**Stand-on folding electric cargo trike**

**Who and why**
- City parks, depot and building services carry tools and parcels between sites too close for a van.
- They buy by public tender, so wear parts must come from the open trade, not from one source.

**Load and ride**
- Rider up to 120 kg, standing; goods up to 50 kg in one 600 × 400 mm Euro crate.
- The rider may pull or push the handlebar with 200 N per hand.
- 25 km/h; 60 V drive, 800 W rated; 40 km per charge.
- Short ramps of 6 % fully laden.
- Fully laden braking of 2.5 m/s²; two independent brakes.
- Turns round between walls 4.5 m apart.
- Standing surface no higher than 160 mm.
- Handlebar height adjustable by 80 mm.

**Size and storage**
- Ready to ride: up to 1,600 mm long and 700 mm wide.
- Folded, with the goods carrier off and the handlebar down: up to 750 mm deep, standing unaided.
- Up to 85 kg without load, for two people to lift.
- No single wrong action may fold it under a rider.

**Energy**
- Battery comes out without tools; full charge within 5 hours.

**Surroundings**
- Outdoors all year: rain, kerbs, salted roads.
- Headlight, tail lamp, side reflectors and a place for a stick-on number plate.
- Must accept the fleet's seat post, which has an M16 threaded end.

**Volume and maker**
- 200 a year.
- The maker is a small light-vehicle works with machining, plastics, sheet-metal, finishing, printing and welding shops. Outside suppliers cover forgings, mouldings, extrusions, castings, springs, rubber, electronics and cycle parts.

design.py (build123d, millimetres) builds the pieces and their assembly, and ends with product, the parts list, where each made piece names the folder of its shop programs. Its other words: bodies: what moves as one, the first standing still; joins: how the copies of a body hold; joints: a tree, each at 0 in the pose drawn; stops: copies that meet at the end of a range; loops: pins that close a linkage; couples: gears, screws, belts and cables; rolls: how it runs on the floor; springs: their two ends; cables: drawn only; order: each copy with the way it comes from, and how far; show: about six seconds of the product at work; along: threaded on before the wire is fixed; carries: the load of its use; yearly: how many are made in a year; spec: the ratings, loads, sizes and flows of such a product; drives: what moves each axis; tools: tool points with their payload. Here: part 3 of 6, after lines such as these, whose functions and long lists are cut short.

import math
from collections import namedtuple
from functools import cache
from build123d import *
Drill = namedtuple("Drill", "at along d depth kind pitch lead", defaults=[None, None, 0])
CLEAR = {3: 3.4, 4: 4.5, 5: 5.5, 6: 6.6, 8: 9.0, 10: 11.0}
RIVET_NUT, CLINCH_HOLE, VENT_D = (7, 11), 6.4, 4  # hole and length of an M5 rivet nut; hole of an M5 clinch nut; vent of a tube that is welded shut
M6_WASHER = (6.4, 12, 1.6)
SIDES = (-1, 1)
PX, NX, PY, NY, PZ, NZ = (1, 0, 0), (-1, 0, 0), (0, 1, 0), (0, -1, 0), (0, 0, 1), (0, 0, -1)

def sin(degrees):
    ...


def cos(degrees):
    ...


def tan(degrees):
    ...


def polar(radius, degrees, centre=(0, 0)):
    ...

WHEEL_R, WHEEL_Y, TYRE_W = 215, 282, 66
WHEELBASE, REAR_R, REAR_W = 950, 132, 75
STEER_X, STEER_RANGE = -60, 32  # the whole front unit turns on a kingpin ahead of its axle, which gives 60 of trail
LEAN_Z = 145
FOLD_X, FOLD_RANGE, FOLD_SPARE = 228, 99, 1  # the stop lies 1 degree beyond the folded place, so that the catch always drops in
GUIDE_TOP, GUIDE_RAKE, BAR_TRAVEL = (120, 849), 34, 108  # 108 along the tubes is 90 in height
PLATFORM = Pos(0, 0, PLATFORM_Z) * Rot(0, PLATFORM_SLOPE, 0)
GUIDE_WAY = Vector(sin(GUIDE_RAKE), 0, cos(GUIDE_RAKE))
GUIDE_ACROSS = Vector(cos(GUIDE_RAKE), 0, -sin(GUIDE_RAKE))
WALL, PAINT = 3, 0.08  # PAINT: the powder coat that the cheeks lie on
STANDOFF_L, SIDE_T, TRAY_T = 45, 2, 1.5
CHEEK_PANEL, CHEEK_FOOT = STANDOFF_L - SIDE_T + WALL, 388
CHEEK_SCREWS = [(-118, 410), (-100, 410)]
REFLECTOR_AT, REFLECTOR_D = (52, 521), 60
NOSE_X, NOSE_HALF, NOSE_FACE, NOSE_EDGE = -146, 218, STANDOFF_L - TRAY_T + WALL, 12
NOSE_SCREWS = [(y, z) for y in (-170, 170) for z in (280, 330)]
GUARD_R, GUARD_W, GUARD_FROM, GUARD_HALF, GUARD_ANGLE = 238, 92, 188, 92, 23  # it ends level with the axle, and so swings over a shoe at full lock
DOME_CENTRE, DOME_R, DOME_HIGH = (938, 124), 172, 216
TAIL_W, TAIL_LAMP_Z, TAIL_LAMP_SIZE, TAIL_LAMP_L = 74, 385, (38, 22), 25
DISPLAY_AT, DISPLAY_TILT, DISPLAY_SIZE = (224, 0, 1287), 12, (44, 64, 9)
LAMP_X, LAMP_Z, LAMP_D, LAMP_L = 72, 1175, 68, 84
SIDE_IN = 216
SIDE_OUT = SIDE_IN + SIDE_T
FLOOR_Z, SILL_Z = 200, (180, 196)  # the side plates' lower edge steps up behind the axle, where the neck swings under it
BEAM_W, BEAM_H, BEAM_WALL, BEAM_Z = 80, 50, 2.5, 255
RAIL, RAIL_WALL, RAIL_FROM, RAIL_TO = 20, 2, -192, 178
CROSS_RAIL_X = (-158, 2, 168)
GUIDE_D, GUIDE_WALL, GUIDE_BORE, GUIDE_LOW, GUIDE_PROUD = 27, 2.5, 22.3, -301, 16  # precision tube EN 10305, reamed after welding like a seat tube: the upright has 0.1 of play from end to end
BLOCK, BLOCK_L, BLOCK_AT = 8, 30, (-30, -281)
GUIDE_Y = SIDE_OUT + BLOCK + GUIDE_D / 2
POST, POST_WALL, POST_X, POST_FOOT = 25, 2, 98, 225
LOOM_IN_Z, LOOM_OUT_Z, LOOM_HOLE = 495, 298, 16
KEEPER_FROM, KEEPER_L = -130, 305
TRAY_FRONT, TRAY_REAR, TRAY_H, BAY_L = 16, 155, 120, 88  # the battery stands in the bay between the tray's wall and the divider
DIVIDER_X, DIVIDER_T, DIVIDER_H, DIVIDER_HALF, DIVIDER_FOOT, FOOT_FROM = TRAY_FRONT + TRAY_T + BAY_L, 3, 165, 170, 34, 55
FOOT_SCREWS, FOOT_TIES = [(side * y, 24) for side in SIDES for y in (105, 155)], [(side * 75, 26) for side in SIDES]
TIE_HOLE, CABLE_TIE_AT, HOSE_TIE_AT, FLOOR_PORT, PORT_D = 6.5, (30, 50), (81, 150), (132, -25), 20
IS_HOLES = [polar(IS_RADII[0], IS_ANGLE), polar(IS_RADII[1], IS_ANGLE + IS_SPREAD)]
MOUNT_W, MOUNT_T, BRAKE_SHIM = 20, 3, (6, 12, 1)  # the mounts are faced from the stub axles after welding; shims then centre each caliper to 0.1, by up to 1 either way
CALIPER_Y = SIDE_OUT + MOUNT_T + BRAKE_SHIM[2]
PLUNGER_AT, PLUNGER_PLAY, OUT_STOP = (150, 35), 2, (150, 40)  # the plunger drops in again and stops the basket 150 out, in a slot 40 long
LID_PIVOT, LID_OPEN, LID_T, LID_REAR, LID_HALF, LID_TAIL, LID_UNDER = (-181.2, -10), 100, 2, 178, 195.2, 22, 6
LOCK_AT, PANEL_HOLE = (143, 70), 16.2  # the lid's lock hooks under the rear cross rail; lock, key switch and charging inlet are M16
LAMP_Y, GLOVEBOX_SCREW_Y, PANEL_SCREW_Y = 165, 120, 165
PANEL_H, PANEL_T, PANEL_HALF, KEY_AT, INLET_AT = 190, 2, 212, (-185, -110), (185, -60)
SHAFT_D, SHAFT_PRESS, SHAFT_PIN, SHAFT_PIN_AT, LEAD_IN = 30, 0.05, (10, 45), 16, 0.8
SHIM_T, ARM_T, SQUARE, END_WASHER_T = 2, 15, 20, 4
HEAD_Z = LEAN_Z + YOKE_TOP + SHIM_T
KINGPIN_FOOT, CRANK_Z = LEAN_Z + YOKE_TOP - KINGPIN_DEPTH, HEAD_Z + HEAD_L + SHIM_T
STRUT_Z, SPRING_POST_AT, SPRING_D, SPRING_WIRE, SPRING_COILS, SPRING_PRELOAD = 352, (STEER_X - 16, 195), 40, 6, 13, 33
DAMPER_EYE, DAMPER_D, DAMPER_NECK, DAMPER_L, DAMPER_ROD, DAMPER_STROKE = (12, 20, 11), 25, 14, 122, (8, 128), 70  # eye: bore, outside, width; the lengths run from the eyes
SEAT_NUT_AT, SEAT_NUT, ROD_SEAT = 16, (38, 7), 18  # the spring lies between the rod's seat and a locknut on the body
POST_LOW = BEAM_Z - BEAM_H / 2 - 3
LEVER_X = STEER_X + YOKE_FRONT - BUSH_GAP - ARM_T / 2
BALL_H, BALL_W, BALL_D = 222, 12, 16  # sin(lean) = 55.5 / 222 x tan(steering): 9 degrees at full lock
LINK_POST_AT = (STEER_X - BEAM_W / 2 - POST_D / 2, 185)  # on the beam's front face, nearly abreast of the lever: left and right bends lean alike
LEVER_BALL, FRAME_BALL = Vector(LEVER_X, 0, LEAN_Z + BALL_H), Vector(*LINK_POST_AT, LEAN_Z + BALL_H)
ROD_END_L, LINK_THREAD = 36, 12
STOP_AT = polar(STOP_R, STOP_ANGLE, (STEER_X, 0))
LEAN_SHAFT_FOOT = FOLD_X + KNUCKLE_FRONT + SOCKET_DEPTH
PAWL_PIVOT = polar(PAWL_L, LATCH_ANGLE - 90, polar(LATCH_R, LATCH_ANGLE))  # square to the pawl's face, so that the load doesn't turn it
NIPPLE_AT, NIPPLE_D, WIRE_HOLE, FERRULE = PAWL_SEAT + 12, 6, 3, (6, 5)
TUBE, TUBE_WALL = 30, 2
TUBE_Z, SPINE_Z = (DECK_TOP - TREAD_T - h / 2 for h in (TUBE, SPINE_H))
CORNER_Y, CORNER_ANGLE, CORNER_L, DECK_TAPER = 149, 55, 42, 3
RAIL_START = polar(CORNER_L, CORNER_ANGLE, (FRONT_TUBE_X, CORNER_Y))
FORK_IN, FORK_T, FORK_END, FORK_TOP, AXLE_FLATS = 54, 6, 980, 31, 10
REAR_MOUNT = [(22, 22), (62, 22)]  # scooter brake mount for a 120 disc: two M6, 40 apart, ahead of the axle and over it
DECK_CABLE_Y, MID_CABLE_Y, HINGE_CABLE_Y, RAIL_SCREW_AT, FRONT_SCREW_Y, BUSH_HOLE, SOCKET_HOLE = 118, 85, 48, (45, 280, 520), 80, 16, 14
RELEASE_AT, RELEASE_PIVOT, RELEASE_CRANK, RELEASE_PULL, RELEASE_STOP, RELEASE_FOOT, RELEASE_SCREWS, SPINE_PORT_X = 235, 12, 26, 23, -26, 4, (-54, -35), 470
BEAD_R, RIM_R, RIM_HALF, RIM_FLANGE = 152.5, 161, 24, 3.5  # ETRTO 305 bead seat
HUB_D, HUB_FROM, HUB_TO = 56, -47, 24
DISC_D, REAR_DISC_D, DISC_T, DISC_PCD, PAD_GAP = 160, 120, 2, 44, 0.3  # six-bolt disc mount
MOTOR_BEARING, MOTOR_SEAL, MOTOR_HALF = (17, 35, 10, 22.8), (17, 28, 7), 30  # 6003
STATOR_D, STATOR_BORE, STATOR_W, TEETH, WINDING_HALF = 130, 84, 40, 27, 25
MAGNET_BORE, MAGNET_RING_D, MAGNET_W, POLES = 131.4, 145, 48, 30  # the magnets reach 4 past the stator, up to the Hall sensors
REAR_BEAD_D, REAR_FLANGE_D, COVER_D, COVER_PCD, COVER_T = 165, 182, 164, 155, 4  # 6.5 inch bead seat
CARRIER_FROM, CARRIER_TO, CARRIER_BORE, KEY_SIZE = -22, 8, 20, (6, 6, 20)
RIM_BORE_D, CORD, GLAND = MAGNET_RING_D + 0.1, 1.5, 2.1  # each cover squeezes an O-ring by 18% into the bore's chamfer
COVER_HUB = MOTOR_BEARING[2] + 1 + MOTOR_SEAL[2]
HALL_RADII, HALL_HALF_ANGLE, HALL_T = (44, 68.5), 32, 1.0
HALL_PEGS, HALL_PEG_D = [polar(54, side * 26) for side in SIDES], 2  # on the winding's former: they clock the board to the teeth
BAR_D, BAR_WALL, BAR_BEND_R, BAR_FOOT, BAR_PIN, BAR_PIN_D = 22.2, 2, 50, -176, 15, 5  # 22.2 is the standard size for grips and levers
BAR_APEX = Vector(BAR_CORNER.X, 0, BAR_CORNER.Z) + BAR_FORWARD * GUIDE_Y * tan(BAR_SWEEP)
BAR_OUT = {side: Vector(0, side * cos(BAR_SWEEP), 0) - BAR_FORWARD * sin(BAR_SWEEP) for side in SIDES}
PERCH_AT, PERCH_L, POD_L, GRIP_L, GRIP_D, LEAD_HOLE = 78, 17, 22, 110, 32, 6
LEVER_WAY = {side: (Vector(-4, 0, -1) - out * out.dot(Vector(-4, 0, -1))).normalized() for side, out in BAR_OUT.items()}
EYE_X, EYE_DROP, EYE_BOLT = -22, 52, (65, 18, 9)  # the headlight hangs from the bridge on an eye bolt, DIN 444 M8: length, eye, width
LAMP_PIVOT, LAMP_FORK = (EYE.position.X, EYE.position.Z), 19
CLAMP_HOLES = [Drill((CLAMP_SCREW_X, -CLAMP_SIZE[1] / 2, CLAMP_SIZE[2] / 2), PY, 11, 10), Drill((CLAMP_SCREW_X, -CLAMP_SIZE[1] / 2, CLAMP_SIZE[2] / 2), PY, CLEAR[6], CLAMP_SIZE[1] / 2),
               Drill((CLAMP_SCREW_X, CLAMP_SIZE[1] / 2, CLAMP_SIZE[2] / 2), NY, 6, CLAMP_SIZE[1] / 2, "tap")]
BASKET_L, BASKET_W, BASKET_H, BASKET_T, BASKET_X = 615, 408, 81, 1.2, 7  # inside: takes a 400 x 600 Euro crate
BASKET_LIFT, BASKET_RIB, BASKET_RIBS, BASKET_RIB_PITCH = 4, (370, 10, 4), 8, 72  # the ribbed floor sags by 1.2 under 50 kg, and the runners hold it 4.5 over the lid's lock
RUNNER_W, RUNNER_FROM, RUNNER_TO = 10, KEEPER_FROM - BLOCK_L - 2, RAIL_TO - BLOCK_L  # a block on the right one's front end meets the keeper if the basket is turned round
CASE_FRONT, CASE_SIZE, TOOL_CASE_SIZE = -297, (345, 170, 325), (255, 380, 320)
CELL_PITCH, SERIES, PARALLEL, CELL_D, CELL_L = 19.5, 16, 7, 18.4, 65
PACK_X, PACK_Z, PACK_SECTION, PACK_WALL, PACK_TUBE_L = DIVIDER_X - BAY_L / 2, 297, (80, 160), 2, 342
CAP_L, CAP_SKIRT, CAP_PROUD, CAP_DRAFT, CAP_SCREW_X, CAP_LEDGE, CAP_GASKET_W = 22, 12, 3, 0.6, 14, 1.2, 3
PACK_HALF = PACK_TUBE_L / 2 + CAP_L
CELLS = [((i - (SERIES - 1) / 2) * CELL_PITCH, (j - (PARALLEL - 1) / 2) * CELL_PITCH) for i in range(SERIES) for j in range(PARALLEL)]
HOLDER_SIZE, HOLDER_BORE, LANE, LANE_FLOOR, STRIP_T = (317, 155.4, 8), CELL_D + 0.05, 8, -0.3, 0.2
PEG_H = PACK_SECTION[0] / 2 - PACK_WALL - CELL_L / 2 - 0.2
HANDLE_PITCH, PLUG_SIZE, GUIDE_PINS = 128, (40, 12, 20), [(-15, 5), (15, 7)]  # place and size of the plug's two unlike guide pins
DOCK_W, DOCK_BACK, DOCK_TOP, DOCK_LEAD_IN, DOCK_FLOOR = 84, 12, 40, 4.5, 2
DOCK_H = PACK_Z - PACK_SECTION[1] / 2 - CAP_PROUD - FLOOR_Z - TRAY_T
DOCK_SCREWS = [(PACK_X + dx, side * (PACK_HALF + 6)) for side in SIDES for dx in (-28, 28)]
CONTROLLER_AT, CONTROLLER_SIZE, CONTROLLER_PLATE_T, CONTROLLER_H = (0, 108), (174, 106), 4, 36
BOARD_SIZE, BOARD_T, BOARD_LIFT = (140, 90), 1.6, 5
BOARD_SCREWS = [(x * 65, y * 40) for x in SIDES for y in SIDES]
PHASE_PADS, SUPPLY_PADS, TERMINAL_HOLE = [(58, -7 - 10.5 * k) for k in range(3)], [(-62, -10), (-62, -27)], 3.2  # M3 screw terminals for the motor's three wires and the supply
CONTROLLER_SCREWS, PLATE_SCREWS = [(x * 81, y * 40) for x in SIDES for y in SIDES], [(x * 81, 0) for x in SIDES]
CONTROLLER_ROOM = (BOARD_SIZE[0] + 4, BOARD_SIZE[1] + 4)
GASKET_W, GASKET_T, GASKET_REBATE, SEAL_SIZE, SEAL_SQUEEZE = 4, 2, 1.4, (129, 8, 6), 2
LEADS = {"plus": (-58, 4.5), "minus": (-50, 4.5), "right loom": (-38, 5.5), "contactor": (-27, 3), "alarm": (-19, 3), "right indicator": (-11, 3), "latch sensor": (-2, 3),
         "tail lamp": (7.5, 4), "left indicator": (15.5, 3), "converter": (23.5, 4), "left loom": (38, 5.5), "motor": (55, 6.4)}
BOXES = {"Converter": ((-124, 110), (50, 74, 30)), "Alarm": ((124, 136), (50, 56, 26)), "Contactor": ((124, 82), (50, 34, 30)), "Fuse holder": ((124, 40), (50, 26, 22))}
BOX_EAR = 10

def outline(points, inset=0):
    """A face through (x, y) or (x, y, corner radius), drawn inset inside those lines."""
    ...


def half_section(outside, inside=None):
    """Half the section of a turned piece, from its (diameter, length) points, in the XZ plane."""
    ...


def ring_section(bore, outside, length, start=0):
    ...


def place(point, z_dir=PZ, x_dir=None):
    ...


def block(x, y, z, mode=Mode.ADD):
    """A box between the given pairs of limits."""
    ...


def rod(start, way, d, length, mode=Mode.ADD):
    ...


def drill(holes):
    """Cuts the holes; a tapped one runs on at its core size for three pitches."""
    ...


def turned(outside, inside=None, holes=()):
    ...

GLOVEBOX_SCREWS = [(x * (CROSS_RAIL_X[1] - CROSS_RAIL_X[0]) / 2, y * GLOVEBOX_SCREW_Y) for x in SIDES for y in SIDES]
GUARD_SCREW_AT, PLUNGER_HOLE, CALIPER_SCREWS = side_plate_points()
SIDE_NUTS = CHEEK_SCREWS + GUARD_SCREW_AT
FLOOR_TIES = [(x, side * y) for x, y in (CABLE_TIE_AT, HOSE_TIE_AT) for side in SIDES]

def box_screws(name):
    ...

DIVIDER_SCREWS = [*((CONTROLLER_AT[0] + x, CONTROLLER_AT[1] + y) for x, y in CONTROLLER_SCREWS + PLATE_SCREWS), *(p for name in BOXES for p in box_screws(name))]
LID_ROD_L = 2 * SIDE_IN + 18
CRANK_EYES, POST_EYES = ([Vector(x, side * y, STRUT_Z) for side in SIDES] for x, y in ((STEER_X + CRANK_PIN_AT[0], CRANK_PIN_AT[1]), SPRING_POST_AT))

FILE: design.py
def make_cap_gasket():
    with BuildPart() as gasket:
        with BuildSketch():
            RectangleRounded(*PACK_SECTION, 1.5 * PACK_WALL)
            RectangleRounded(*(size - 2 * CAP_GASKET_W for size in PACK_SECTION), 1, mode=Mode.SUBTRACT)
        extrude(amount=GASKET_T)
    return gasket.part


def make_cell_holder():
    """The strips lie in the lanes; the pegs between them hold the cells in and bear on the case."""
    length, height, thick = HOLDER_SIZE
    with BuildPart() as holder:
        with BuildSketch(Plane.XY.offset(-thick)):
            RectangleRounded(length, height, 2)
        extrude(amount=thick + PEG_H)
        with BuildSketch(Plane.XY.offset(LANE_FLOOR)):
            with GridLocations(CELL_PITCH, 1, SERIES, 1):
                Rectangle(LANE, height)
            with GridLocations(1, CELL_PITCH, 1, PARALLEL):
                Rectangle(length, LANE)
        extrude(amount=thick, mode=Mode.SUBTRACT)
        with BuildSketch():
            with Locations(*CELLS):
                Circle(HOLDER_BORE / 2)
        extrude(amount=-thick, mode=Mode.SUBTRACT)
    return holder.part


DOCK_HOLES = [Drill((x - PACK_X, y - PACK_HALF, 0), PZ, 3.3, 15) for x, y in DOCK_SCREWS[2:]]
DOCK_SLOT = tuple((side * (PLUG_SIZE[1] + 0.2) - CAP_L) / 2 for side in SIDES)  # for the socket and its leads


def make_battery_dock():
    """Under one end of the pack: y runs outward from the cap's outer face."""
    with BuildPart() as dock:
        side_view = [(-CAP_L, 0), (DOCK_BACK, 0), (DOCK_BACK, DOCK_TOP), (0.5 + DOCK_LEAD_IN, DOCK_TOP), (0.5, DOCK_TOP - DOCK_LEAD_IN / tan(30)), (0.5, DOCK_H), (-CAP_L, DOCK_H)]
        extrude(Plane.YZ * outline(side_view), DOCK_W / 2, both=True)
        block((-DOCK_W, DOCK_W), DOCK_SLOT, (DOCK_FLOOR, DOCK_H), Mode.SUBTRACT)
        drill(DOCK_HOLES)
    return dock.part


CONTROLLER_PLATE_HOLES = [Drill((x, y, CONTROLLER_PLATE_T), NZ, 3, CONTROLLER_PLATE_T, "tap") for x, y in BOARD_SCREWS]


def make_controller_plate():
    with BuildPart() as plate:
        with BuildSketch():
            RectangleRounded(*CONTROLLER_SIZE, 5)
            with Locations(*CONTROLLER_SCREWS, *PLATE_SCREWS):
                Circle(CLEAR[4] / 2, mode=Mode.SUBTRACT)
        extrude(amount=CONTROLLER_PLATE_T)
        drill(CONTROLLER_PLATE_HOLES)
    return plate.part


def gasket_outline(play=0):
    with BuildSketch(mode=Mode.PRIVATE) as ring:
        RectangleRounded(*(size + 2 * (GASKET_W + play) for size in CONTROLLER_ROOM), 3 + GASKET_W + play)
    return ring.sketch


def make_controller_cover():
    """Goes on last, over the plugged leads."""
    (w, h), (length, high, thick) = CONTROLLER_ROOM, SEAL_SIZE
    roof = GASKET_T + 2 * high - SEAL_SQUEEZE
    with BuildPart() as cover:
        with BuildSketch():
            RectangleRounded(*CONTROLLER_SIZE, 5)
            with Locations(*CONTROLLER_SCREWS):
                Circle(CLEAR[4] / 2, mode=Mode.SUBTRACT)
            with Locations(*((x * 1.06, y) for x, y in PLATE_SCREWS)):  # round the heads of the plate's own screws
                SlotOverall(18, 9, mode=Mode.SUBTRACT)
        extrude(amount=3)
        with BuildSketch():
            RectangleRounded(w + 4, h + 4, 5)
        extrude(amount=CONTROLLER_H)
        fillet(cover.faces().sort_by(Axis.Z)[-1].edges(), 3)
        block((-length / 2 - 3, length / 2 + 3), (h / 2, h / 2 + thick), (0, roof + 3))
        with BuildSketch():
            RectangleRounded(w, h, 3)
        extrude(amount=CONTROLLER_H - 2, mode=Mode.SUBTRACT)
        extrude(gasket_outline(0.3), GASKET_REBATE, mode=Mode.SUBTRACT)
        block((0.5 - length / 2, length / 2 - 0.5), (0, h), (0, roof), Mode.SUBTRACT)
    return cover.part


def make_controller_gasket():
    with BuildPart() as gasket:
        with BuildSketch():
            add(gasket_outline())
            RectangleRounded(*CONTROLLER_ROOM, 3, mode=Mode.SUBTRACT)
        extrude(amount=GASKET_T)
    return gasket.part


def make_lead_seal():
    """Half of the seal, from the plane of the leads; each notch is 0.6 under its lead."""
    length, high, thick = SEAL_SIZE
    with BuildPart() as seal:
        with BuildSketch():
            Rectangle(length, high, align=(Align.CENTER, Align.MIN))
            for x, d in LEADS.values():
                with Locations((x, 0)):
                    Circle(d / 2 - 0.3, mode=Mode.SUBTRACT)
        extrude(amount=thick)
    return seal.part


def make_controller_board():
    with BuildPart() as board:
        with BuildSketch():
            RectangleRounded(*BOARD_SIZE, 2)
            with Locations(*BOARD_SCREWS):
                Circle(1.6, mode=Mode.SUBTRACT)
            with Locations(*PHASE_PADS, *SUPPLY_PADS):
                Circle(TERMINAL_HOLE / 2, mode=Mode.SUBTRACT)
        extrude(amount=BOARD_T)
    return board.part


# ======== Bought parts

HEADS = {"ISO4762": {4: (7, 4, 3), 6: (10, 6, 5), 8: (13, 8, 6), 10: (16, 10, 8)}, "ISO7380": {4: (7.6, 2.2, 2.5), 5: (9.5, 2.75, 3)},
         "ISO7045": {3: (5.6, 2.4, 2)}, "TAPPING": {4.2: (8, 3.5, 2.5)}}  # across, high, key


@cache
def make_screw(standard, d, length):
    across, high, key = HEADS[standard][d]
    head = [(across, high - 0.1 * d), (across - 0.2 * d, high)] if standard == "ISO4762" else [(across, 0.2 * high), (0.85 * across, 0.6 * high), (0.5 * across, high)]
    tip = [(0.2 * d, -length), (d, 0.8 * d - length)] if standard == "TAPPING" else [(0.76 * d, -length), (d, 0.12 * d - length)]
    with BuildPart() as screw:
        revolve(half_section([*tip, (d, 0), (across, 0), *head]), Axis.Z)
        with BuildSketch(Plane.XY.offset(high)):
            RegularPolygon(key / 2, 6, major_radius=False)
        extrude(amount=-0.55 * high, mode=Mode.SUBTRACT)
    return screw.part


def make_set_screw(d, length):
    with BuildPart() as screw:
        revolve(half_section([(0.76 * d, -length), (d, 0.12 * d - length), (d, 0)]), Axis.Z)
        with BuildSketch():
            RegularPolygon(d / 4, 6, major_radius=False)
        extrude(amount=-d, mode=Mode.SUBTRACT)
    return screw.part


@cache
def make_nut(d, flats, high, collar=0):
    with BuildPart() as nut:
        with BuildSketch():
            RegularPolygon(flats / 2, 6, major_radius=False)
        extrude(amount=high)
        revolve(half_section([(flats, 0), (1.2 * flats, 0.08 * flats), (1.2 * flats, high - 0.08 * flats), (flats, high)]), Axis.Z, mode=Mode.INTERSECT)
        if collar:
            revolve(half_section([(0.94 * flats, high), (0.8 * flats, collar)]), Axis.Z)
        rod((0, 0, 0), PZ, d, high + collar, Mode.SUBTRACT)
    return nut.part


def make_inner_ring(bearing):
    bore, _, width, ring = bearing
    return turned([(ring, 0), (ring, width)], [(bore + 0.6, 0), (bore, 0.3), (bore, width - 0.3), (bore + 0.6, width)])


def make_outer_ring(bearing):
    _, outside, width, ring = bearing
    return turned([(outside - 0.6, 0), (outside, 0.3), (outside, width - 0.3), (outside - 0.6, width)], [(ring + 0.4, 0), (ring + 0.4, width)])


def make_spring_pin(d, length):
    """ISO 8752, as it sits: free, it is 0.5 over its hole."""
    with BuildPart() as pin:
        revolve(half_section([(0.85 * d, 0), (d + 0.04, 0.15 * d), (d + 0.04, length - 0.15 * d), (0.85 * d, length)], [(0.62 * d, 0), (0.62 * d, length)]), Axis.Z)
        block((0, d), (-0.4, 0.4), (0, length), Mode.SUBTRACT)
    return pin.part


def make_rivet_nut():
    """Flush head; drawn without the bulge that setting raises behind the wall"""
    d, length = RIVET_NUT
    return turned([(d - 0.6, -length), (d + 0.04, 0.5 - length), (d + 0.04, 0)], [(5, -length), (5, 0)])


def make_eye_bolt():
    length, eye, width = EYE_BOLT
    with BuildPart() as bolt:
        revolve(half_section([(8, 0), (8, length - 1), (6, length)]), Axis.Z)
        rod((0, -width / 2, 0), PY, eye, width)
        rod((0, -width / 2, 0), PY, 8.1, width, Mode.SUBTRACT)
    return bolt.part


def make_circlip(groove, _, thick):
    with BuildPart() as ring:
        with BuildSketch():
            with Locations((0.6, 0)):
                Circle(groove / 2 + 2)
            with Locations((-groove / 2 - 1.8, 0)):
                RectangleRounded(4, 9, 1.5)
                Rectangle(8, 1.5, mode=Mode.SUBTRACT)
            Circle(groove / 2, mode=Mode.SUBTRACT)
        extrude(amount=thick)
    return ring.part


def make_cover_seal():
    with BuildPart() as ring:
        Torus((MAGNET_RING_D + CORD) / 2, CORD / 2)
    return ring.part


def make_clinch_nut(d, shank, across):
    return turned([(shank, -0.9), (shank, 0), (across, 0), (across, 2)], [(d, -0.9), (d, 2)])


def make_insert():
    return turned([(5, -8), (5, 0)], [(4, -8), (4, 0)])


def make_front_tyre():
    half, bead = TYRE_W / 2, RIM_HALF - RIM_FLANGE
    outside = [(BEAD_R - 0.4, bead), (RIM_R + 0.5, bead), (RIM_R + 0.5, RIM_HALF + 2), (178, half, 20), (198, half, 20), (WHEEL_R - 3.5, 17), (WHEEL_R - 5.5, 16), (WHEEL_R - 4.5, 13), (WHEEL_R - 2, 13.5),
               (WHEEL_R, 6), (WHEEL_R - 2.5, 5.5), (WHEEL_R - 2.5, 3), (WHEEL_R, 2.5)]
    inside = [(BEAD_R - 0.4, bead - 5), (RIM_R + 3, bead - 4), (180, half - 4, 12), (196, half - 4, 14), (WHEEL_R - 8, 9, 20)]
    other = lambda points: [(r, -z, *corner) for r, z, *corner in reversed(points)]
    with BuildPart() as tyre:
        revolve(Plane.XZ * outline([*outside, *other(outside), *other(inside)[::-1], *inside[::-1]]), Axis.Z)
    return tyre.part


def make_rear_tyre():
    bead, half = MOTOR_HALF - 4, REAR_W / 2
    side = [(REAR_BEAD_D / 2 - 1.8, bead), (REAR_FLANGE_D / 2 + 0.5, bead), (REAR_FLANGE_D / 2 + 0.5, MOTOR_HALF + 2), (102, half, 14), (118, half, 14), (REAR_R - 2.5, 19), (REAR_R - 5, 18), (REAR_R - 4, 15),
            (REAR_R - 1.5, 15.5), (REAR_R, 7), (REAR_R - 3, 6.5), (REAR_R - 3, 4), (REAR_R, 3.5)]
    with BuildPart() as tyre:
        revolve(Plane.XZ * outline([*side, *((r, -z, *corner) for r, z, *corner in reversed(side))]), Axis.Z)
    return tyre.part


def make_valve():
    return turned([(6.5, -30), (8.5, -29), (8.5, -20), (7, -20), (7, -13), (8.58, -13), (8.58, 0), (14, 0), (12, 2)])


def make_hub_cap():
    return turned([(34, -7), (35.8, -4.4), (35.8, -3.6), (34.8, -3.6), (34.8, 0), (42, 0), (40, 5), (26, 9)], [(32.4, -7), (32.4, 3), (22, 7.5), (0, 7.5), (0, 9)])


PAD_AT, REAR_PAD_AT, PISTON = (70, 52), (51, 80), (22, 4)  # radius and angle of the pads; the piston's diameter and length
REAR_CALIPER_Y = FORK_IN + FORK_T + BRAKE_SHIM[2]
LUG_T, DISC_AT, REAR_DISC_AT = 9, WHEEL_Y + HUB_FROM - DISC_T - CALIPER_Y, MOTOR_HALF + COVER_HUB - REAR_CALIPER_Y  # the discs' inner faces, from the calipers' lugs


def caliper(body, lugs, disc_d, disc_at, pad_at, holes, hole_d):
    """From the axle, on the face that it is screwed to: y up, z outward."""
    outer = disc_at + DISC_T + PAD_GAP
    with BuildPart() as piece:
        extrude(Plane.XY.offset(disc_at - 9) * body, 22 + DISC_T, dir=PZ)
        extrude(lugs, LUG_T, dir=PZ)
        rod((0, 0, disc_at - PAD_GAP), PZ, disc_d + 4, DISC_T + 2 * PAD_GAP, Mode.SUBTRACT)
        rod((*polar(*pad_at), outer), PZ, PISTON[0] + 0.1, PISTON[1], Mode.SUBTRACT)
        drill(Drill((x, y, 0), PZ, hole_d, LUG_T + 1) for x, y in holes)
    return piece.part


def make_left_caliper():
    turn = Rot(0, 0, PAD_AT[1])
    body = outline([(56, -20, 8), (92, -20, 8), (92, 20, 8), (56, 20, 8)])
    lugs = outline([(41, -4, 8), (60, -18, 8), (88, -18, 6), (88, 22, 20), (79, 62, 8), (62, 60, 8), (41, 12, 8)])
    return caliper(turn * body, turn * lugs, DISC_D, DISC_AT, PAD_AT, IS_HOLES, 6)


def make_right_caliper():
    with BuildPart() as piece:
        add(mirror(make_left_caliper(), Plane.YZ, mode=Mode.PRIVATE))
    return piece.part


def make_rear_caliper():
    body = outline([(-14, FORK_TOP + 3, 8), (32, FORK_TOP + 3, 8), (32, 74, 10), (-14, 74, 10)])
    lugs = outline([(14, 14, 7), (70, 14, 7), (70, 30, 7), (30, 60), (14, 60)])
    return caliper(body, lugs, REAR_DISC_D, REAR_DISC_AT, REAR_PAD_AT, REAR_MOUNT, CLEAR[6])


def make_piston():
    """With its pad."""
    return turned([(PISTON[0], 0), PISTON])


def make_reflector():
    return turned([(4, -12), (5, -11.5), (5, 0), (REFLECTOR_D, 0), (REFLECTOR_D, 5), (REFLECTOR_D - 4, 7), (REFLECTOR_D - 7, 7), (REFLECTOR_D - 7, 6.4), (16, 8)])


def make_indicator():
    return turned([(4, -12), (5, -11.5), (5, 0), (18, 0), (26, 10, 12), (26, 30, 10), (8, 38)])


def make_bush(bore, outside, length, flange_d, flange_t):
    end = flange_t - length
    return turned([(outside - 0.6, end), (outside + 0.05, end + 0.5), (outside + 0.05, 0), (flange_d, 0), (flange_d, flange_t - 0.8), (flange_d - 1.6, flange_t)],
                  [(bore + 0.04, end), (bore + 0.04, flange_t - 0.5), (bore + 1, flange_t)])


def make_rod_end():
    with BuildPart() as eye:
        Cylinder(12, 9)
        rod((12, 0, 0), PX, 12.5, ROD_END_L - 12)
        block((8, 13), (-5, 5), (-4, 4))
        Sphere(BALL_D / 2 + 0.03, mode=Mode.SUBTRACT)
        rod((ROD_END_L, 0, 0), NX, 8, 16, Mode.SUBTRACT)
    return eye.part


def make_rod_end_ball():
    with BuildPart() as ball:
        Sphere(BALL_D / 2)
        Cylinder(BALL_D, BALL_W, mode=Mode.INTERSECT)
        Cylinder(4.02, BALL_D, mode=Mode.SUBTRACT)
    return ball.part


def damper_end(profile):
    """From a damper's eye, which turns about y, toward its other end."""
    bore, outside, width = DAMPER_EYE
    revolve(half_section([(10, bore / 2 + 1), (10, DAMPER_NECK), *profile]), Axis.Z)
    rod((0, -width / 2, 0), PY, outside, width)
    rod((0, -width / 2, 0), PY, bore, width, Mode.SUBTRACT)


def make_damper_body():
    with BuildPart() as body:
        damper_end([(DAMPER_D - 2, DAMPER_NECK), (DAMPER_D, DAMPER_NECK + 1), (DAMPER_D, DAMPER_L - 2), (DAMPER_D - 4, DAMPER_L)])
        rod((0, 0, DAMPER_L), NZ, DAMPER_ROD[0] + 0.05, DAMPER_L - DAMPER_NECK - 6, Mode.SUBTRACT)
    return body.part


def make_damper_rod():
    d, length = DAMPER_ROD
    with BuildPart() as piece:
        damper_end([(SPRING_D - 6, DAMPER_NECK), (SPRING_D, ROD_SEAT - 2), (SPRING_D, ROD_SEAT), (DAMPER_D + 2, ROD_SEAT), (DAMPER_D, ROD_SEAT + 4), (d, ROD_SEAT + 4), (d, length)])
    return piece.part


def make_seat_nut():
    across, high = SEAT_NUT
    with BuildPart() as nut:
        revolve(half_section([(across - 6, 0), (across, 2), (across, high)], [(DAMPER_D, 0), (DAMPER_D, high)]), Axis.Z)
        with PolarLocations(across / 2, 4):
            Box(4, 5, 2 * high, mode=Mode.SUBTRACT)
    return nut.part


def make_release_base():
    """From the foot of the blade's pivot: x runs rearward along the rail, y away from it. The cable's housing ends in the arm."""
    pivot, wire, stop = RELEASE_PIVOT, RELEASE_PIVOT + RELEASE_CRANK, RELEASE_STOP
    front = RELEASE_SCREWS[0] - 8
    with BuildPart() as base:
        extrude(outline([(front, 0), (12, 0), (8, pivot + 7, 6), (-10, pivot + 7), (stop + 10, wire - 8), (stop + 10, wire + 6, 2), (stop, wire + 6, 2), (stop, RELEASE_FOOT, 2), (front, RELEASE_FOOT)]), 9, both=True)
        block((-10, 13), (3, wire), (-4.2, 4.2), Mode.SUBTRACT)
        rod((0, pivot, -9), PZ, 5, 18)
        drill([Drill((stop, wire, 0), PX, FERRULE[0], FERRULE[1]), Drill((stop, wire, 0), PX, WIRE_HOLE, 10), *(Drill((x, 0, 0), PY, CLEAR[5], RELEASE_FOOT) for x in RELEASE_SCREWS)])
    return base.part


def make_release_blade():
    with BuildPart() as blade:
        extrude(outline([(-7, -7, 6), (7, -7, 6), (12, 22, 10), (95, 38, 3), (95, 45, 3), (-7, RELEASE_CRANK + 5, 5)]), 4, both=True)
        rod((0, 0, -4), PZ, 5.1, 8, Mode.SUBTRACT)
        rod((0, RELEASE_CRANK, 0), NX, WIRE_HOLE, 8, Mode.SUBTRACT)
    return blade.part


def make_latch_sensor():
    return turned([(8, 0), (8, 18), (7, 18.5), (7, 22)])


def make_seat_plug():
    return turned([(14, -14), (16, -13), (16, 0), (28, 0), (28, 4, 2), (16, 7)])


def barbed(hole):
    """Snaps through a hole in a deck tube."""
    return [(hole - 1.4, -TUBE - 2.5), (hole + 0.8, -TUBE - 0.3), (hole - 0.2, -TUBE - 0.3), (hole - 0.2, 0), (hole + 4, 0), (hole + 4, 1.5)]


def make_cable_bush():
    return turned(barbed(BUSH_HOLE), [(BUSH_HOLE - 3, -TUBE - 2.5), (BUSH_HOLE - 3, 0.5), (BUSH_HOLE - 1, 1.5)])


MOTOR_PLUG = (11.5, 26)  # slim enough for the axle's nut and washer to pass over it


def make_motor_socket():
    mouth, floor = -TUBE - 2.5, MOTOR_PLUG[1] - TUBE - 4.5
    return turned(barbed(SOCKET_HOLE), [(MOTOR_PLUG[0] + 0.5, mouth), (MOTOR_PLUG[0] - 0.04, mouth + 0.5), (MOTOR_PLUG[0] - 0.04, floor), (0, floor), (0, 1.5)])


def make_motor_plug():
    d, length = MOTOR_PLUG
    return turned([(d, 0), (d, length - 0.8), (d - 1.6, length)])


CLIP_BORE, CLIP_T, CLIP_DROP = 13, 1.5, 16


def make_cable_clip():
    """From its screw, on the face that it is screwed to; the cables run along x."""
    r = CLIP_BORE / 2 + CLIP_T
    with BuildPart() as clip:
        rod((-6, -CLIP_DROP, r), PX, 2 * r, 12)
        block((-6, 6), (-CLIP_DROP, 6), (0, CLIP_T))
        rod((-6, -CLIP_DROP, r), PX, CLIP_BORE, 12, Mode.SUBTRACT)
        rod((0, 0, 0), PZ, CLEAR[5], CLIP_T, Mode.SUBTRACT)
    return clip.part


def make_cable_tie(wall):
    """Its barbed foot snaps through the wall; the loop lies toward -z."""
    with BuildPart() as tie:
        with BuildSketch(Plane.YZ):
            with Locations((0, -13)):
                SlotOverall(27, 12)
            with Locations((0, -4)):
                Rectangle(10, 8)
            with Locations((0, -13)):
                SlotOverall(24, 9, mode=Mode.SUBTRACT)
        extrude(amount=2.4, both=True)
        revolve(half_section([(14, -1.5), (14, 0), (TIE_HOLE - 0.3, 0), (TIE_HOLE - 0.3, wall + 0.2), (TIE_HOLE + 0.8, wall + 0.2), (4, 7)]), Axis.Z)
    return tie.part


def make_tube_plug():
    with BuildPart() as plug:
        with BuildSketch():
            RectangleRounded(TUBE, TUBE, 1.5 * TUBE_WALL)
        extrude(amount=3)
        with BuildSketch():
            RectangleRounded(TUBE - 2 * TUBE_WALL + 0.08, TUBE - 2 * TUBE_WALL + 0.08, TUBE_WALL)  # over its ribs, as they sit
            RectangleRounded(TUBE - 8, TUBE - 8, 1, mode=Mode.SUBTRACT)
        extrude(amount=-12)
    return plug.part


def make_tail_lamp():
    with BuildPart() as lamp:
        with BuildSketch():
            RectangleRounded(*TAIL_LAMP_SIZE, 3)
        extrude(amount=TAIL_LAMP_L)
        fillet(lamp.faces().sort_by(Axis.Z)[-1].edges(), 2.5)
    return lamp.part


def make_key():
    with BuildPart() as key:
        with BuildSketch():
            SlotOverall(KEY_SIZE[2], KEY_SIZE[0], rotation=90)
        extrude(amount=KEY_SIZE[1])
    return key.part


TOOTH_W = 5.5


def make_stator_core():
    with BuildPart() as core:
        with BuildSketch():
            Circle(STATOR_D / 2)
            Circle(STATOR_BORE / 2, mode=Mode.SUBTRACT)
            pitch = 180 / TEETH
            flank = [(47, TOOTH_W / 2), (62, TOOTH_W / 2), (63, 6.4), (66, 6.7)]
            slot = [tuple(Vector(x, y).rotate(Axis.Z, -pitch))[:2] for x, y in flank]
            with PolarLocations(0, TEETH, pitch):
                add(outline([*slot, *((x, -y) for x, y in reversed(slot))]), mode=Mode.SUBTRACT)
        extrude(amount=STATOR_W / 2, both=True)
    return core.part


def make_stator_winding():
    with BuildSketch(mode=Mode.PRIVATE) as coil:
        RectangleRounded(10.6, 2 * WINDING_HALF - 1, 4)
        Rectangle(TOOTH_W, STATOR_W, mode=Mode.SUBTRACT)
    with BuildPart() as winding:
        extrude([Rot(0, 0, 360 / TEETH * k) * coil.face().moved(Plane.YZ.offset(48).location) for k in range(TEETH)], 13.5)
        revolve(ring_section(100, 118, 2.5, WINDING_HALF - 2.5), Axis.Z)  # the coils' links
        for x, y in HALL_PEGS:
            rod((-x, y, WINDING_HALF), PZ, HALL_PEG_D, 2 * HALL_T)
    return winding.part


def make_magnet_ring():
    with BuildPart() as ring:
        with BuildSketch():
            Circle(MAGNET_RING_D / 2)
            Circle(MAGNET_BORE / 2, mode=Mode.SUBTRACT)
            with PolarLocations(MAGNET_BORE / 2 + 1, POLES):
                Rectangle(4, 1.5, mode=Mode.SUBTRACT)
        extrude(amount=MAGNET_W / 2, both=True)
    return ring.part


def make_shaft_seal():
    bore, outside, width = MOTOR_SEAL
    return turned([(outside - 0.8, 0), (outside + 0.3, 0.5), (outside + 0.3, width)], [(outside - 4, 0), (outside - 4, width - 2), (bore + 3, width - 2), (bore + 3, 1), (bore, 1.5), (bore, 2.5), (bore + 1, width)])


PERCH_SCREW, BLADE_PIVOT, MASTER_AT = -20, (36, 28.5), 22  # the master cylinder lies along the bar


def make_lever_perch():
    """Along the bar from its inner edge; the blade lies toward +x."""
    with BuildPart() as perch:
        rod((0, 0, 0), PZ, 34, PERCH_L)
        extrude(Plane.XZ * outline([(10, 0), (40, 0, 4), (44, BLADE_PIVOT[1] + 8, 7), (27, BLADE_PIVOT[1] + 8, 7), (24, PERCH_L), (10, PERCH_L)]), 8, both=True)
        rod((MASTER_AT, 0, 0), PZ, 22, PERCH_L)
        block((24, 46), (-4.2, 4.2), (PERCH_L, 40), Mode.SUBTRACT)
        rod((BLADE_PIVOT[0], -8, BLADE_PIVOT[1]), PY, 5, 16)
        block((-24, -12), (-6, 6), (0, PERCH_L))
        block((-25, 0), (-0.75, 0.75), (0, PERCH_L), Mode.SUBTRACT)  # clamp slit
        rod((PERCH_SCREW, 0, PERCH_L / 2), PY, CLEAR[4], 6, Mode.SUBTRACT)
        rod((PERCH_SCREW, 0, PERCH_L / 2), NY, 4, 6, Mode.SUBTRACT)
        rod((0, 0, 0), PZ, BAR_D, PERCH_L, Mode.SUBTRACT)
    return perch.part


def make_lever_blade():
    with BuildPart() as blade:
        extrude(Plane.XZ * outline([(-7, -7, 5), (11, -7, 10), (30, 10, 18), (31, 97, 3), (23, 97, 3), (21, 16, 12), (-7, 7, 6)]), 4, both=True)
        rod((0, -5, 0), PY, 5.1, 10, Mode.SUBTRACT)
    return blade.part


def make_bar_pod(buttons, screw):
    with BuildPart() as pod:
        revolve(half_section([(38, 0), (44, 3), (44, POD_L - 3), (38, POD_L)], [(BAR_D, 0), (BAR_D, POD_L)]), Axis.Z)
        for angle in buttons:
            rod((*polar(20, angle), POD_L / 2), (*polar(1, angle), 0), 11, 6)
        rod((0, 0, POD_L / 2), (*polar(1, screw), 0), 4, 22, Mode.SUBTRACT)
    return pod.part


def make_grip(bore):
    return turned([(GRIP_D + 6, 0), (GRIP_D + 6, 3), (GRIP_D - 2, 6), (GRIP_D, GRIP_L / 2), (GRIP_D - 2, GRIP_L - 3), (GRIP_D - 5, GRIP_L)], [(bore, 0), (bore, GRIP_L)])


def make_display():
    with BuildPart() as display:
        with BuildSketch():
            RectangleRounded(*DISPLAY_SIZE[:2], 3)
        extrude(amount=DISPLAY_SIZE[2])
        with BuildSketch(Plane.XY.offset(DISPLAY_SIZE[2])):
            RectangleRounded(DISPLAY_SIZE[0] - 8, DISPLAY_SIZE[1] - 8, 1)
        extrude(amount=-0.6, mode=Mode.SUBTRACT)
    return display.part


def make_headlight():
    """z runs rearward from the bezel, x up."""
    up, back = LAMP_PIVOT[1] - LAMP_Z, LAMP_PIVOT[0] - LAMP_X
    with BuildPart() as lamp:
        revolve(half_section([(LAMP_D - 2, 6), (LAMP_D, 7), (LAMP_D, 18), (LAMP_D - 4, 19), (LAMP_D - 4, 56), (LAMP_D, 57), (LAMP_D, LAMP_L - 10, 10), (LAMP_D - 22, LAMP_L)]), Axis.Z)
        extrude(Plane.XZ * outline([(up - 14, LAMP_L - 2), (up + 9, LAMP_L - 2), (up + 9, back + 9, 8), (up - 9, back + 9, 8)]), LAMP_FORK / 2, both=True)
        block((up - 20, up + 20), (-EYE_BOLT[2] / 2, EYE_BOLT[2] / 2), (LAMP_L + 2, back + 10), Mode.SUBTRACT)
        rod((up, -LAMP_FORK / 2, back), PY, 8.2, LAMP_FORK, Mode.SUBTRACT)
    return lamp.part


def make_headlight_lens():
    return turned([(20, -4), (44, -1, 40), (LAMP_D - 6, 4), (LAMP_D - 6, 6)])


def make_plunger_body():
    with BuildPart() as plunger:
        with BuildSketch():
            RegularPolygon(8.5, 6, major_radius=False)
        extrude(amount=7)
        rod((0, 0, -9), PZ, 12, 27)
        rod((0, 0, -9), PZ, 6.05, 27, Mode.SUBTRACT)
    return plunger.part


def make_plunger_pin():
    """Its end is square, so it holds whichever way its knob is turned; it is drawn to let the basket in as well as out."""
    return turned([(5.4, -16.5), (6, -16.2), (6, 18), (14, 18), (14, 23), (24, 27, 2), (24, 33, 3), (10, 34)])


LOCK_GRIP, CAM_T, CAM_SQUARE = 2 * RAIL - LID_T + 0.2, 3, 6  # from the lid's top to the cam


def make_lid_lock():
    return turned([(16, 2 - LOCK_GRIP), (16, 0), (22, 0), (21, 1.5)], [(11.1, 2 - LOCK_GRIP), (11.1, 1.5)])


def make_lock_barrel():
    with BuildPart() as barrel:
        rod((0, 0, 1.5), NZ, 11, LOCK_GRIP + 1.5)
        block((-CAM_SQUARE / 2, CAM_SQUARE / 2), (-CAM_SQUARE / 2, CAM_SQUARE / 2), (0.3 - LOCK_GRIP - CAM_T, 0))
        block((-4, 4), (-1, 1), (-2, 2), Mode.SUBTRACT)  # keyway
        rod((0, 0, -LOCK_GRIP - CAM_T), PZ, 4, 10, Mode.SUBTRACT)
    return barrel.part


def make_lock_cam():
    with BuildPart() as cam:
        with BuildSketch():
            with Locations((10, 0)):
                SlotOverall(36, 16)
            Rectangle(CAM_SQUARE + 0.1, CAM_SQUARE + 0.1, mode=Mode.SUBTRACT)
        extrude(amount=-CAM_T)
    return cam.part


def make_charging_inlet():
    """With its rubber cap shut."""
    return turned([(16, -22), (16, 0), (22, 0), (22, 6), (19, 8)])


def make_key_switch():
    with BuildPart() as switch:
        revolve(half_section([(16, -28), (16, 0), (24, 0), (22, 4)]), Axis.Z)
        extrude(Plane.XZ * outline([(-4, 3), (4, 3), (10, 9, 3), (10, 20, 5), (-10, 20, 5), (-10, 9, 3)]), 1.2, both=True)
    return switch.part


def make_box(name):
    """A potted unit with two screw ears."""
    w, h, depth = BOXES[name][1]
    with BuildPart() as unit:
        with BuildSketch():
            RectangleRounded(w + 2 * BOX_EAR, 14, 3)
            with GridLocations(w + BOX_EAR, 1, 2, 1):
                Circle(CLEAR[4] / 2, mode=Mode.SUBTRACT)
        extrude(amount=3)
        with BuildSketch():
            RectangleRounded(w, h, 3)
        extrude(amount=depth)
    return unit.part


def make_grommet(hole, wall):
    return turned([(hole + 3, -wall - 1.5), (hole + 3, -wall), (hole, -wall), (hole, 0), (hole + 3, 0), (hole + 2, 1.5)], [(hole - 3, -wall - 1.5), (hole - 3, 1.5)])


THERMAL_PAD = (62, 34, (17, -20))  # length, width, place under the board; 6 thick, it is squeezed to the spacers' 5


def make_thermal_pad():
    with BuildPart() as pad:
        Box(*THERMAL_PAD[:2], BOARD_LIFT + 1, align=(Align.CENTER, Align.CENTER, Align.MIN))
    return pad.part


def make_battery_pad():
    """Hard foam under the lid; it presses on the pack's handle while the lid is locked."""
    with BuildPart() as pad:
        Box(30, 60, 15, align=(Align.CENTER, Align.CENTER, Align.MAX))
    return pad.part

def make_cell():
    return turned([(17.6, 0), (CELL_D, 0.5), (CELL_D, 63.3), (17.6, 63.8), (6.6, 63.8), (6.6, CELL_L)])


def make_strip(columns):
    """A lattice over one or two columns of cells, slotted over each, so that the welding current goes through the can."""
    bar = LANE - 0.5
    with BuildPart() as lattice:
        with BuildSketch():
            Rectangle(columns * CELL_PITCH - 5, (PARALLEL - 1) * CELL_PITCH + bar)
            with GridLocations(CELL_PITCH, CELL_PITCH, columns + 1, PARALLEL - 1):
                Rectangle(CELL_PITCH - bar, CELL_PITCH - bar, mode=Mode.SUBTRACT)
            with GridLocations(CELL_PITCH, CELL_PITCH, columns, PARALLEL):
                Rectangle(8, 0.8, mode=Mode.SUBTRACT)
        extrude(amount=STRIP_T)
    return lattice.part


def make_management_board():
    with BuildPart() as board:
        block((-30, 30), (-50, 62), (0, 2))
        block((-26, 26), (-46, 10), (2, 10))
        block((-24, 24), (48, 56), (2, 8))
    return board.part


def make_plug(length, pins=False):
    """Two-pole connector with its mating face on z = 0; pins stand out, or sink in. The tapered guide pins lead the contacts by 6."""
    with BuildPart() as plug:
        with BuildSketch():
            RectangleRounded(*PLUG_SIZE[:2], 1)
        extrude(amount=length)
        for side in SIDES:
            rod((side * 5.5, 0, 0), NZ if pins else PZ, 4.5 if pins else 4.6, 8 if pins else 9, Mode.ADD if pins else Mode.SUBTRACT)
        for x, d in GUIDE_PINS:
            if pins:
                add(Pos(x, 0, 0) * turned([(1, -14), (d, -9), (d, 0)]))
            else:
                drill([Drill((x, 0, 0), PZ, d + 0.3, 15, lead=1)])
    return plug.part


def make_charging_socket():
    """Under a rubber flap; its face is on z = 0."""
    with BuildPart() as socket:
        with BuildSketch():
            RectangleRounded(*PLUG_SIZE[:2], 1)
        extrude(amount=-PLUG_SIZE[2])
        with BuildSketch():
            SlotOverall(24, 10)
        extrude(amount=2)
    return socket.part


def make_battery_handle():
    half = HANDLE_PITCH / 2
    with BuildPart() as handle:
        extrude(Plane.XZ * outline([(-half - 8, 0), (-half + 14, 0), (-half + 20, 24, 6), (half - 20, 24, 6), (half - 14, 0), (half + 8, 0), (half + 8, 4), (half - 7, 4), (half - 14, 31, 10), (14 - half, 31, 10), (7 - half, 4), (-half - 8, 4)]), 10, both=True)
        drill(Drill((side * half, 0, 4), NZ, CLEAR[4], 4) for side in SIDES)
    return handle.part


# ======== The load

def make_flight_case():
    length, width, height = CASE_SIZE
    with BuildPart() as case:
        block((0, length), (-width / 2, width / 2), (0, height))
        with BuildSketch(Plane.XY.offset(height - 62)):  # seam of the lid
            with Locations((length / 2, 0)):
                Rectangle(length + 2, width + 2)
                Rectangle(length - 4, width - 4, mode=Mode.SUBTRACT)
        extrude(amount=2, mode=Mode.SUBTRACT)
    return case.part


def make_case_corner():
    _, width, height = CASE_SIZE
    with BuildPart() as corner:
        block((-2, 18), (-width / 2 - 2, 26 - width / 2), (0, height))
        block((-3, 44), (-width / 2 - 3, 44 - width / 2), (height - 36, height + 3))
        block((0, 50), (-width / 2, 50 - width / 2), (0, height), Mode.SUBTRACT)
    return corner.part


def make_tool_case():
    length, width, height = TOOL_CASE_SIZE
    with BuildPart() as case:
        block((0, length), (-width / 2, width / 2), (0, height))
        fillet(case.edges().filter_by(Axis.Z), 12)
        extrude(Plane.XZ * outline([(85, height - 1), (100, height + 44, 26), (170, height + 44, 26), (185, height - 1), (176, height - 1), (164, height + 35, 20), (106, height + 35, 20), (94, height - 1)]), 12, both=True)
    return case.part


# ======== Where each copy stands. Of a pair, the left one comes first.

UPRIGHT = Rot(90, 0, 0)  # a plate drawn in side view; its thickness runs toward -y
FLIP = Pos(0, 0, TUBE_Z) * Rot(180, 0, 0) * Pos(0, 0, -TUBE_Z)
WHEELS = [place((0, side * WHEEL_Y, WHEEL_R), (0, side, 0), PX) for side in SIDES]
GUIDES = [place((GUIDE_TOP[0], side * GUIDE_Y, GUIDE_TOP[1]), GUIDE_WAY, GUIDE_ACROSS) for side in SIDES]
BARS = [place(BAR_APEX, BAR_OUT[side], LEVER_WAY[side]) for side in SIDES]
YOKE = Pos(STEER_X, 0, LEAN_Z) * UPRIGHT
HEAD_TUBE = Pos(STEER_X, 0, HEAD_Z)
SHAFTS = [place((STEER_X, 0, KINGPIN_FOOT), PZ, PY), place((LEAN_SHAFT_FOOT, 0, LEAN_Z), NX, PY)]
ARMS = [Pos(STEER_X, 0, CRANK_Z), place((LEVER_X + ARM_T / 2, 0, LEAN_Z), NX, NY)]
LINK_WAY = (FRAME_BALL - LEVER_BALL).normalized()
BALLS = [place(LEVER_BALL, PZ, LINK_WAY), place(FRAME_BALL, PZ, -LINK_WAY)]
DAMPERS = [place(post, crank - post, Vector(PZ).cross(crank - post)) for post, crank in zip(POST_EYES, CRANK_EYES)]
DAMPER_RODS = [place(crank, post - crank, Vector(PZ).cross(post - crank)) for post, crank in zip(POST_EYES, CRANK_EYES)]
HINGE = Pos(FOLD_X, 0, LEAN_Z)
LATCH = HINGE * UPRIGHT
HINGE_PINS = [(FOLD_X + x, LEAN_Z + z) for x, z in ((0, 0), PAWL_PIVOT)]
MOTOR = place((WHEELBASE, 0, REAR_R), PY, PX)
MOTOR_ENDS = [place((WHEELBASE, 0, REAR_R), (0, side, 0), (-side, 0, 0)) for side in SIDES]
DOME = Pos(DOME_CENTRE[0], 0, DOME_CENTRE[1])
NOSE = place((NOSE_X, 0, 0), NX, NY)
DIVIDER = place((DIVIDER_X, 0, FLOOR_Z + TRAY_T), PX, PY)
CONTROLLER = DIVIDER * Pos(*CONTROLLER_AT, DIVIDER_T) * Rot(0, 0, 180)
LEAD_PLANE = CONTROLLER_PLATE_T + GASKET_T + SEAL_SIZE[1]
PANEL = PLATFORM * place((RAIL_TO, 0, -RAIL), PX, PY)
LOCK = PLATFORM * Pos(*LOCK_AT, LID_PIVOT[1] + LID_UNDER + LID_T)
GLOVEBOX = PLATFORM * Pos((CROSS_RAIL_X[0] + CROSS_RAIL_X[1]) / 2, 0, WALL - RAIL) * Rot(180, 0, 0)
PACK = Pos(PACK_X, 0, PACK_Z)
PACK_TUBE = PACK * place((0, -PACK_TUBE_L / 2, 0), PZ, PY)
PACK_ENDS = [PACK * place((0, side * PACK_TUBE_L / 2, 0), (0, side, 0), NX) for side in SIDES]
PACK_FACES = [PACK * place((side * CELL_L / 2, 0, 0), (side, 0, 0), (0, side, 0)) for side in SIDES]
PLUG = Pos(PACK_X, PACK_HALF - CAP_L / 2, FLOOR_Z + TRAY_T + DOCK_H)
CALIPERS = [place((0, side * CALIPER_Y, WHEEL_R), (0, side, 0), (-side, 0, 0)) for side in SIDES]
REAR_CALIPER = place((WHEELBASE, REAR_CALIPER_Y, REAR_R), PY, NX)
PLUNGER = PLATFORM * place((PLUNGER_AT[0], SIDE_OUT, PLUNGER_AT[1]), PY, PX)
HEADLIGHT = place((LAMP_X, 0, LAMP_Z), PX, PZ)
BASKET = PLATFORM * Pos(BASKET_X, 0, BASKET_LIFT)
LOAD = PLATFORM * Pos(CASE_FRONT, 0, BASKET_LIFT + BASKET_T + BASKET_RIB[2])
NEAR_LOAD = LOAD * Pos(0, (CASE_SIZE[1] - BASKET_W) / 2 + 6, 0)


def up(places, *heights):
    return [at * Pos(0, 0, z) for at in places for z in heights]


def on_sides(points, y):
    """Points of the side view, facing outward at y on the left and on the right."""
    return [place((x, side * y, z), (0, side, 0), (-side, 0, 0)) for side in SIDES for x, z in points]


def one_side(side, items):
    """The left (0) or the right (1) half of a list."""
    n = len(items) // 2
    return items[side * n:(side + 1) * n]


def mouths(at, holes, lift=0):
    return [at * place(Vector(hole.at) - Vector(hole.along) * lift, -Vector(hole.along)) for hole in holes]


def flipped(at):
    return [FLIP * at, at]


DECK_RAIL = Pos(*RAIL_START, TUBE_Z) * Rot(0, 0, -DECK_TAPER)
RELEASES = flipped(DECK_RAIL * Pos(RELEASE_AT, -TUBE / 2, 0) * Rot(180, 0, 0))
AT = {
    "Side plate": [Pos(0, y, 0) * UPRIGHT for y in (-SIDE_IN, SIDE_OUT)],
    "Post": [place((POST_X, side * (SIDE_OUT + POST / 2), POST_FOOT), PY, PZ) for side in SIDES],
    "Guide tube": up(GUIDES, GUIDE_LOW),
    "Spacer block": [*(at * Pos(0, -side * (GUIDE_D + BLOCK) / 2, s - BLOCK_L / 2) * Rot(0, -90, 0) for side, at in zip(SIDES, GUIDES) for s in BLOCK_AT),
                     *(PLATFORM * Pos(RUNNER_TO, side * (SIDE_IN - BLOCK / 2), BLOCK / 2) for side in SIDES), PLATFORM * Pos(RUNNER_FROM, (BASKET_W + BLOCK) / 2 + BASKET_T, 1.5 * BLOCK)],
    "Keeper": [PLATFORM * Pos(KEEPER_FROM, side * (SIDE_IN - BLOCK / 2), 1.5 * BLOCK + 0.8) for side in SIDES],
    "Axle tube": [place((0, -SIDE_OUT, WHEEL_R), PY, PX)],
    "Stub axle": WHEELS,
    "Cross beam": [place((STEER_X, -SIDE_IN, BEAM_Z), PZ, PY)],
    "Head tube": [HEAD_TUBE],
    "Side rail": [PLATFORM * Pos(RAIL_FROM, side * (SIDE_IN - RAIL / 2), -RAIL / 2) for side in SIDES],
    "Cross rail": [PLATFORM * place((x, -SIDE_IN, -1.5 * RAIL), PZ, PY) for x in CROSS_RAIL_X],
    "Battery tray": [Pos(TRAY_FRONT, 0, FLOOR_Z)],
    "Nose plate": up([NOSE], -TRAY_T),
    "Link post": [Pos(*LINK_POST_AT, POST_LOW)],
    "Stop post": [Pos(STOP_AT[0], side * STOP_AT[1], POST_LOW) for side in SIDES],
    "Spring post": [Pos(eye.X, eye.Y, POST_LOW) for eye in POST_EYES],
    "Side nut": [at * Rot(180, 0, 0) for at in on_sides(SIDE_NUTS, SIDE_IN)],
    "Loom grommet": [at for side in SIDES for at in (place((POST_X - POST / 2, side * (SIDE_OUT + POST / 2), LOOM_IN_Z), NX), place((POST_X, side * SIDE_OUT, LOOM_OUT_Z), (0, -side, 0)))],
    "Grommet": [Pos(*FLOOR_PORT, FLOOR_Z + TRAY_T)],
    "Cable tie": [place((x, y, FLOOR_Z), PZ, way) for (x, y), way in zip(FLOOR_TIES, (PX, PX, PY, PY))],
    "Standoff": [*on_sides([REFLECTOR_AT], SIDE_IN), *(NOSE * Pos(x, y, -TRAY_T) for x, y in NOSE_SCREWS)],
    "Left cheek": [place((0, -SIDE_OUT - PAINT, 0), NY, PX)],
    "Right cheek": [place((0, SIDE_OUT + PAINT, 0), PY, NX)],
    "Cheek screw": on_sides(CHEEK_SCREWS, SIDE_OUT + PAINT + WALL),
    "Reflector": on_sides([REFLECTOR_AT], SIDE_OUT + PAINT + CHEEK_PANEL),
    "Mudguard": [place((0, side * (SIDE_OUT + GUARD_W), WHEEL_R), (0, -side, 0), (cos(GUARD_ANGLE), 0, sin(GUARD_ANGLE))) for side in SIDES],
    "Mudguard screw": on_sides(GUARD_SCREW_AT, SIDE_OUT + WALL),
    "Front cover": [NOSE],
    "Front cover screw": [NOSE * Pos(x, y, NOSE_FACE) for x, y in NOSE_SCREWS],
    "Indicator": [PLATFORM * place((CROSS_RAIL_X[0] - RAIL / 2, side * LAMP_Y, -1.5 * RAIL), NX) for side in SIDES],
    "Glovebox": [GLOVEBOX],
    "Glovebox screw": [GLOVEBOX * place((x, y, 0), NZ) for x, y in GLOVEBOX_SCREWS],
    "Rear panel": [PANEL],
    "Panel screw": [PANEL * Pos(side * PANEL_SCREW_Y, -RAIL / 2, PANEL_T) for side in SIDES],
    "Key switch": [PANEL * Pos(*KEY_AT, PANEL_T)],
    "Charging inlet": [PANEL * Pos(*INLET_AT, PANEL_T)],
    "Panel nut": [PANEL * place((x, y, 0), NZ) for x, y in (KEY_AT, INLET_AT)],
    "Lid": [PLATFORM * Pos(LID_PIVOT[0], 0, LID_PIVOT[1])],
    "Lid lock": [LOCK],
    "Lock barrel": [LOCK],
    "Lock nut": [LOCK * place((0, 0, -LID_T), NZ)],
    "Lock cam": up([LOCK], -LOCK_GRIP),
    "Lock screw": [LOCK * place((0, 0, -LOCK_GRIP - CAM_T), NZ)],
    "Battery pad": [PLATFORM * Pos(PACK_X + 2, 0, LID_PIVOT[1] + LID_UNDER)],
    "Lid rod": [PLATFORM * place((LID_PIVOT[0], -LID_ROD_L / 2, LID_PIVOT[1]), PY)],
    "Lid nut": [PLATFORM * at for at in on_sides([LID_PIVOT], SIDE_IN)],
    "Bar clamp": GUIDES,
    "Clamp screw": [at for guide in GUIDES for at in mouths(guide, CLAMP_HOLES[:1], -CLAMP_HOLES[0].depth)],
    "Plunger body": [PLUNGER],
    "Plunger pin": [PLUNGER],
    "Plunger nut": [PLUNGER * place((0, 0, -SIDE_T), NZ)],
    "Left caliper": CALIPERS[:1],
    "Right caliper": CALIPERS[1:],
    "Front piston": on_sides([polar(*PAD_AT, (0, WHEEL_R))], CALIPER_Y + DISC_AT + DISC_T + PAD_GAP),
    "Caliper mount": [place((a + b) / 2, (0, side, 0), b - a) for side in SIDES for a, b in [(Vector(x, side * SIDE_OUT, z) for x, z in CALIPER_SCREWS)]],
    "Caliper shim": on_sides(CALIPER_SCREWS, SIDE_OUT + MOUNT_T),
    "Caliper washer": [at * Rot(180, 0, 0) for at in on_sides(CALIPER_SCREWS, SIDE_IN)],
    "Caliper screw": [at * Rot(180, 0, 0) for at in on_sides(CALIPER_SCREWS, SIDE_IN - M6_WASHER[2])],

    "Divider": [DIVIDER],
    "Divider nut": [DIVIDER * place((x, y, 0), NZ) for x, y in DIVIDER_SCREWS],
    "Foot nut": [DIVIDER * place((x, DIVIDER_T, z), PY) for x, z in FOOT_SCREWS],
    "Lead tie": [DIVIDER * place((x, DIVIDER_T, z), NY, PX) for x, z in FOOT_TIES],
    "Foot screw": [DIVIDER * place((x, -TRAY_T, z), NY) for x, z in FOOT_SCREWS],
    "Controller plate": [CONTROLLER],
    "Plate screw": [CONTROLLER * Pos(x, y, CONTROLLER_PLATE_T) for x, y in PLATE_SCREWS],
    "Thermal pad": [CONTROLLER * Pos(*THERMAL_PAD[2], CONTROLLER_PLATE_T)],
    "Board spacer": [CONTROLLER * Pos(x, y, CONTROLLER_PLATE_T) for x, y in BOARD_SCREWS],
    "Controller board": up([CONTROLLER], CONTROLLER_PLATE_T + BOARD_LIFT),
    "Board screw": [CONTROLLER * Pos(x, y, CONTROLLER_PLATE_T + BOARD_LIFT + BOARD_T) for x, y in BOARD_SCREWS],
    "Controller cover": up([CONTROLLER], CONTROLLER_PLATE_T),
    "Controller gasket": up([CONTROLLER], CONTROLLER_PLATE_T),
    "Lead seal": [CONTROLLER * place((0, CONTROLLER_ROOM[1] / 2 + y, LEAD_PLANE), way, PX) for y, way in ((0, PY), (SEAL_SIZE[2], NY))],
    "Controller screw": [CONTROLLER * Pos(x, y, CONTROLLER_PLATE_T + 3) for x, y in CONTROLLER_SCREWS],
    **{name: [DIVIDER * Pos(*middle, DIVIDER_T)] for name, (middle, _) in BOXES.items()},
    "Unit screw": [DIVIDER * Pos(x, y, DIVIDER_T + 3) for name in BOXES for x, y in box_screws(name)],
    "Battery dock": [place((PACK_X, side * PACK_HALF, FLOOR_Z + TRAY_T), PZ, (side, 0, 0)) for side in SIDES],
    "Dock screw": [place((x, y, FLOOR_Z), NZ) for x, y in DOCK_SCREWS],
    "Battery socket": [PLUG * Rot(180, 0, 0)],

    "Pivot shaft": SHAFTS[:1],
    "Lean shaft": SHAFTS[1:],
    "Shaft pin": [at * place((-SHAFT_PIN[1] / 2, 0, SHAFT_PIN_AT), PX, PY) for at in SHAFTS],
    "Lean housing": [YOKE],
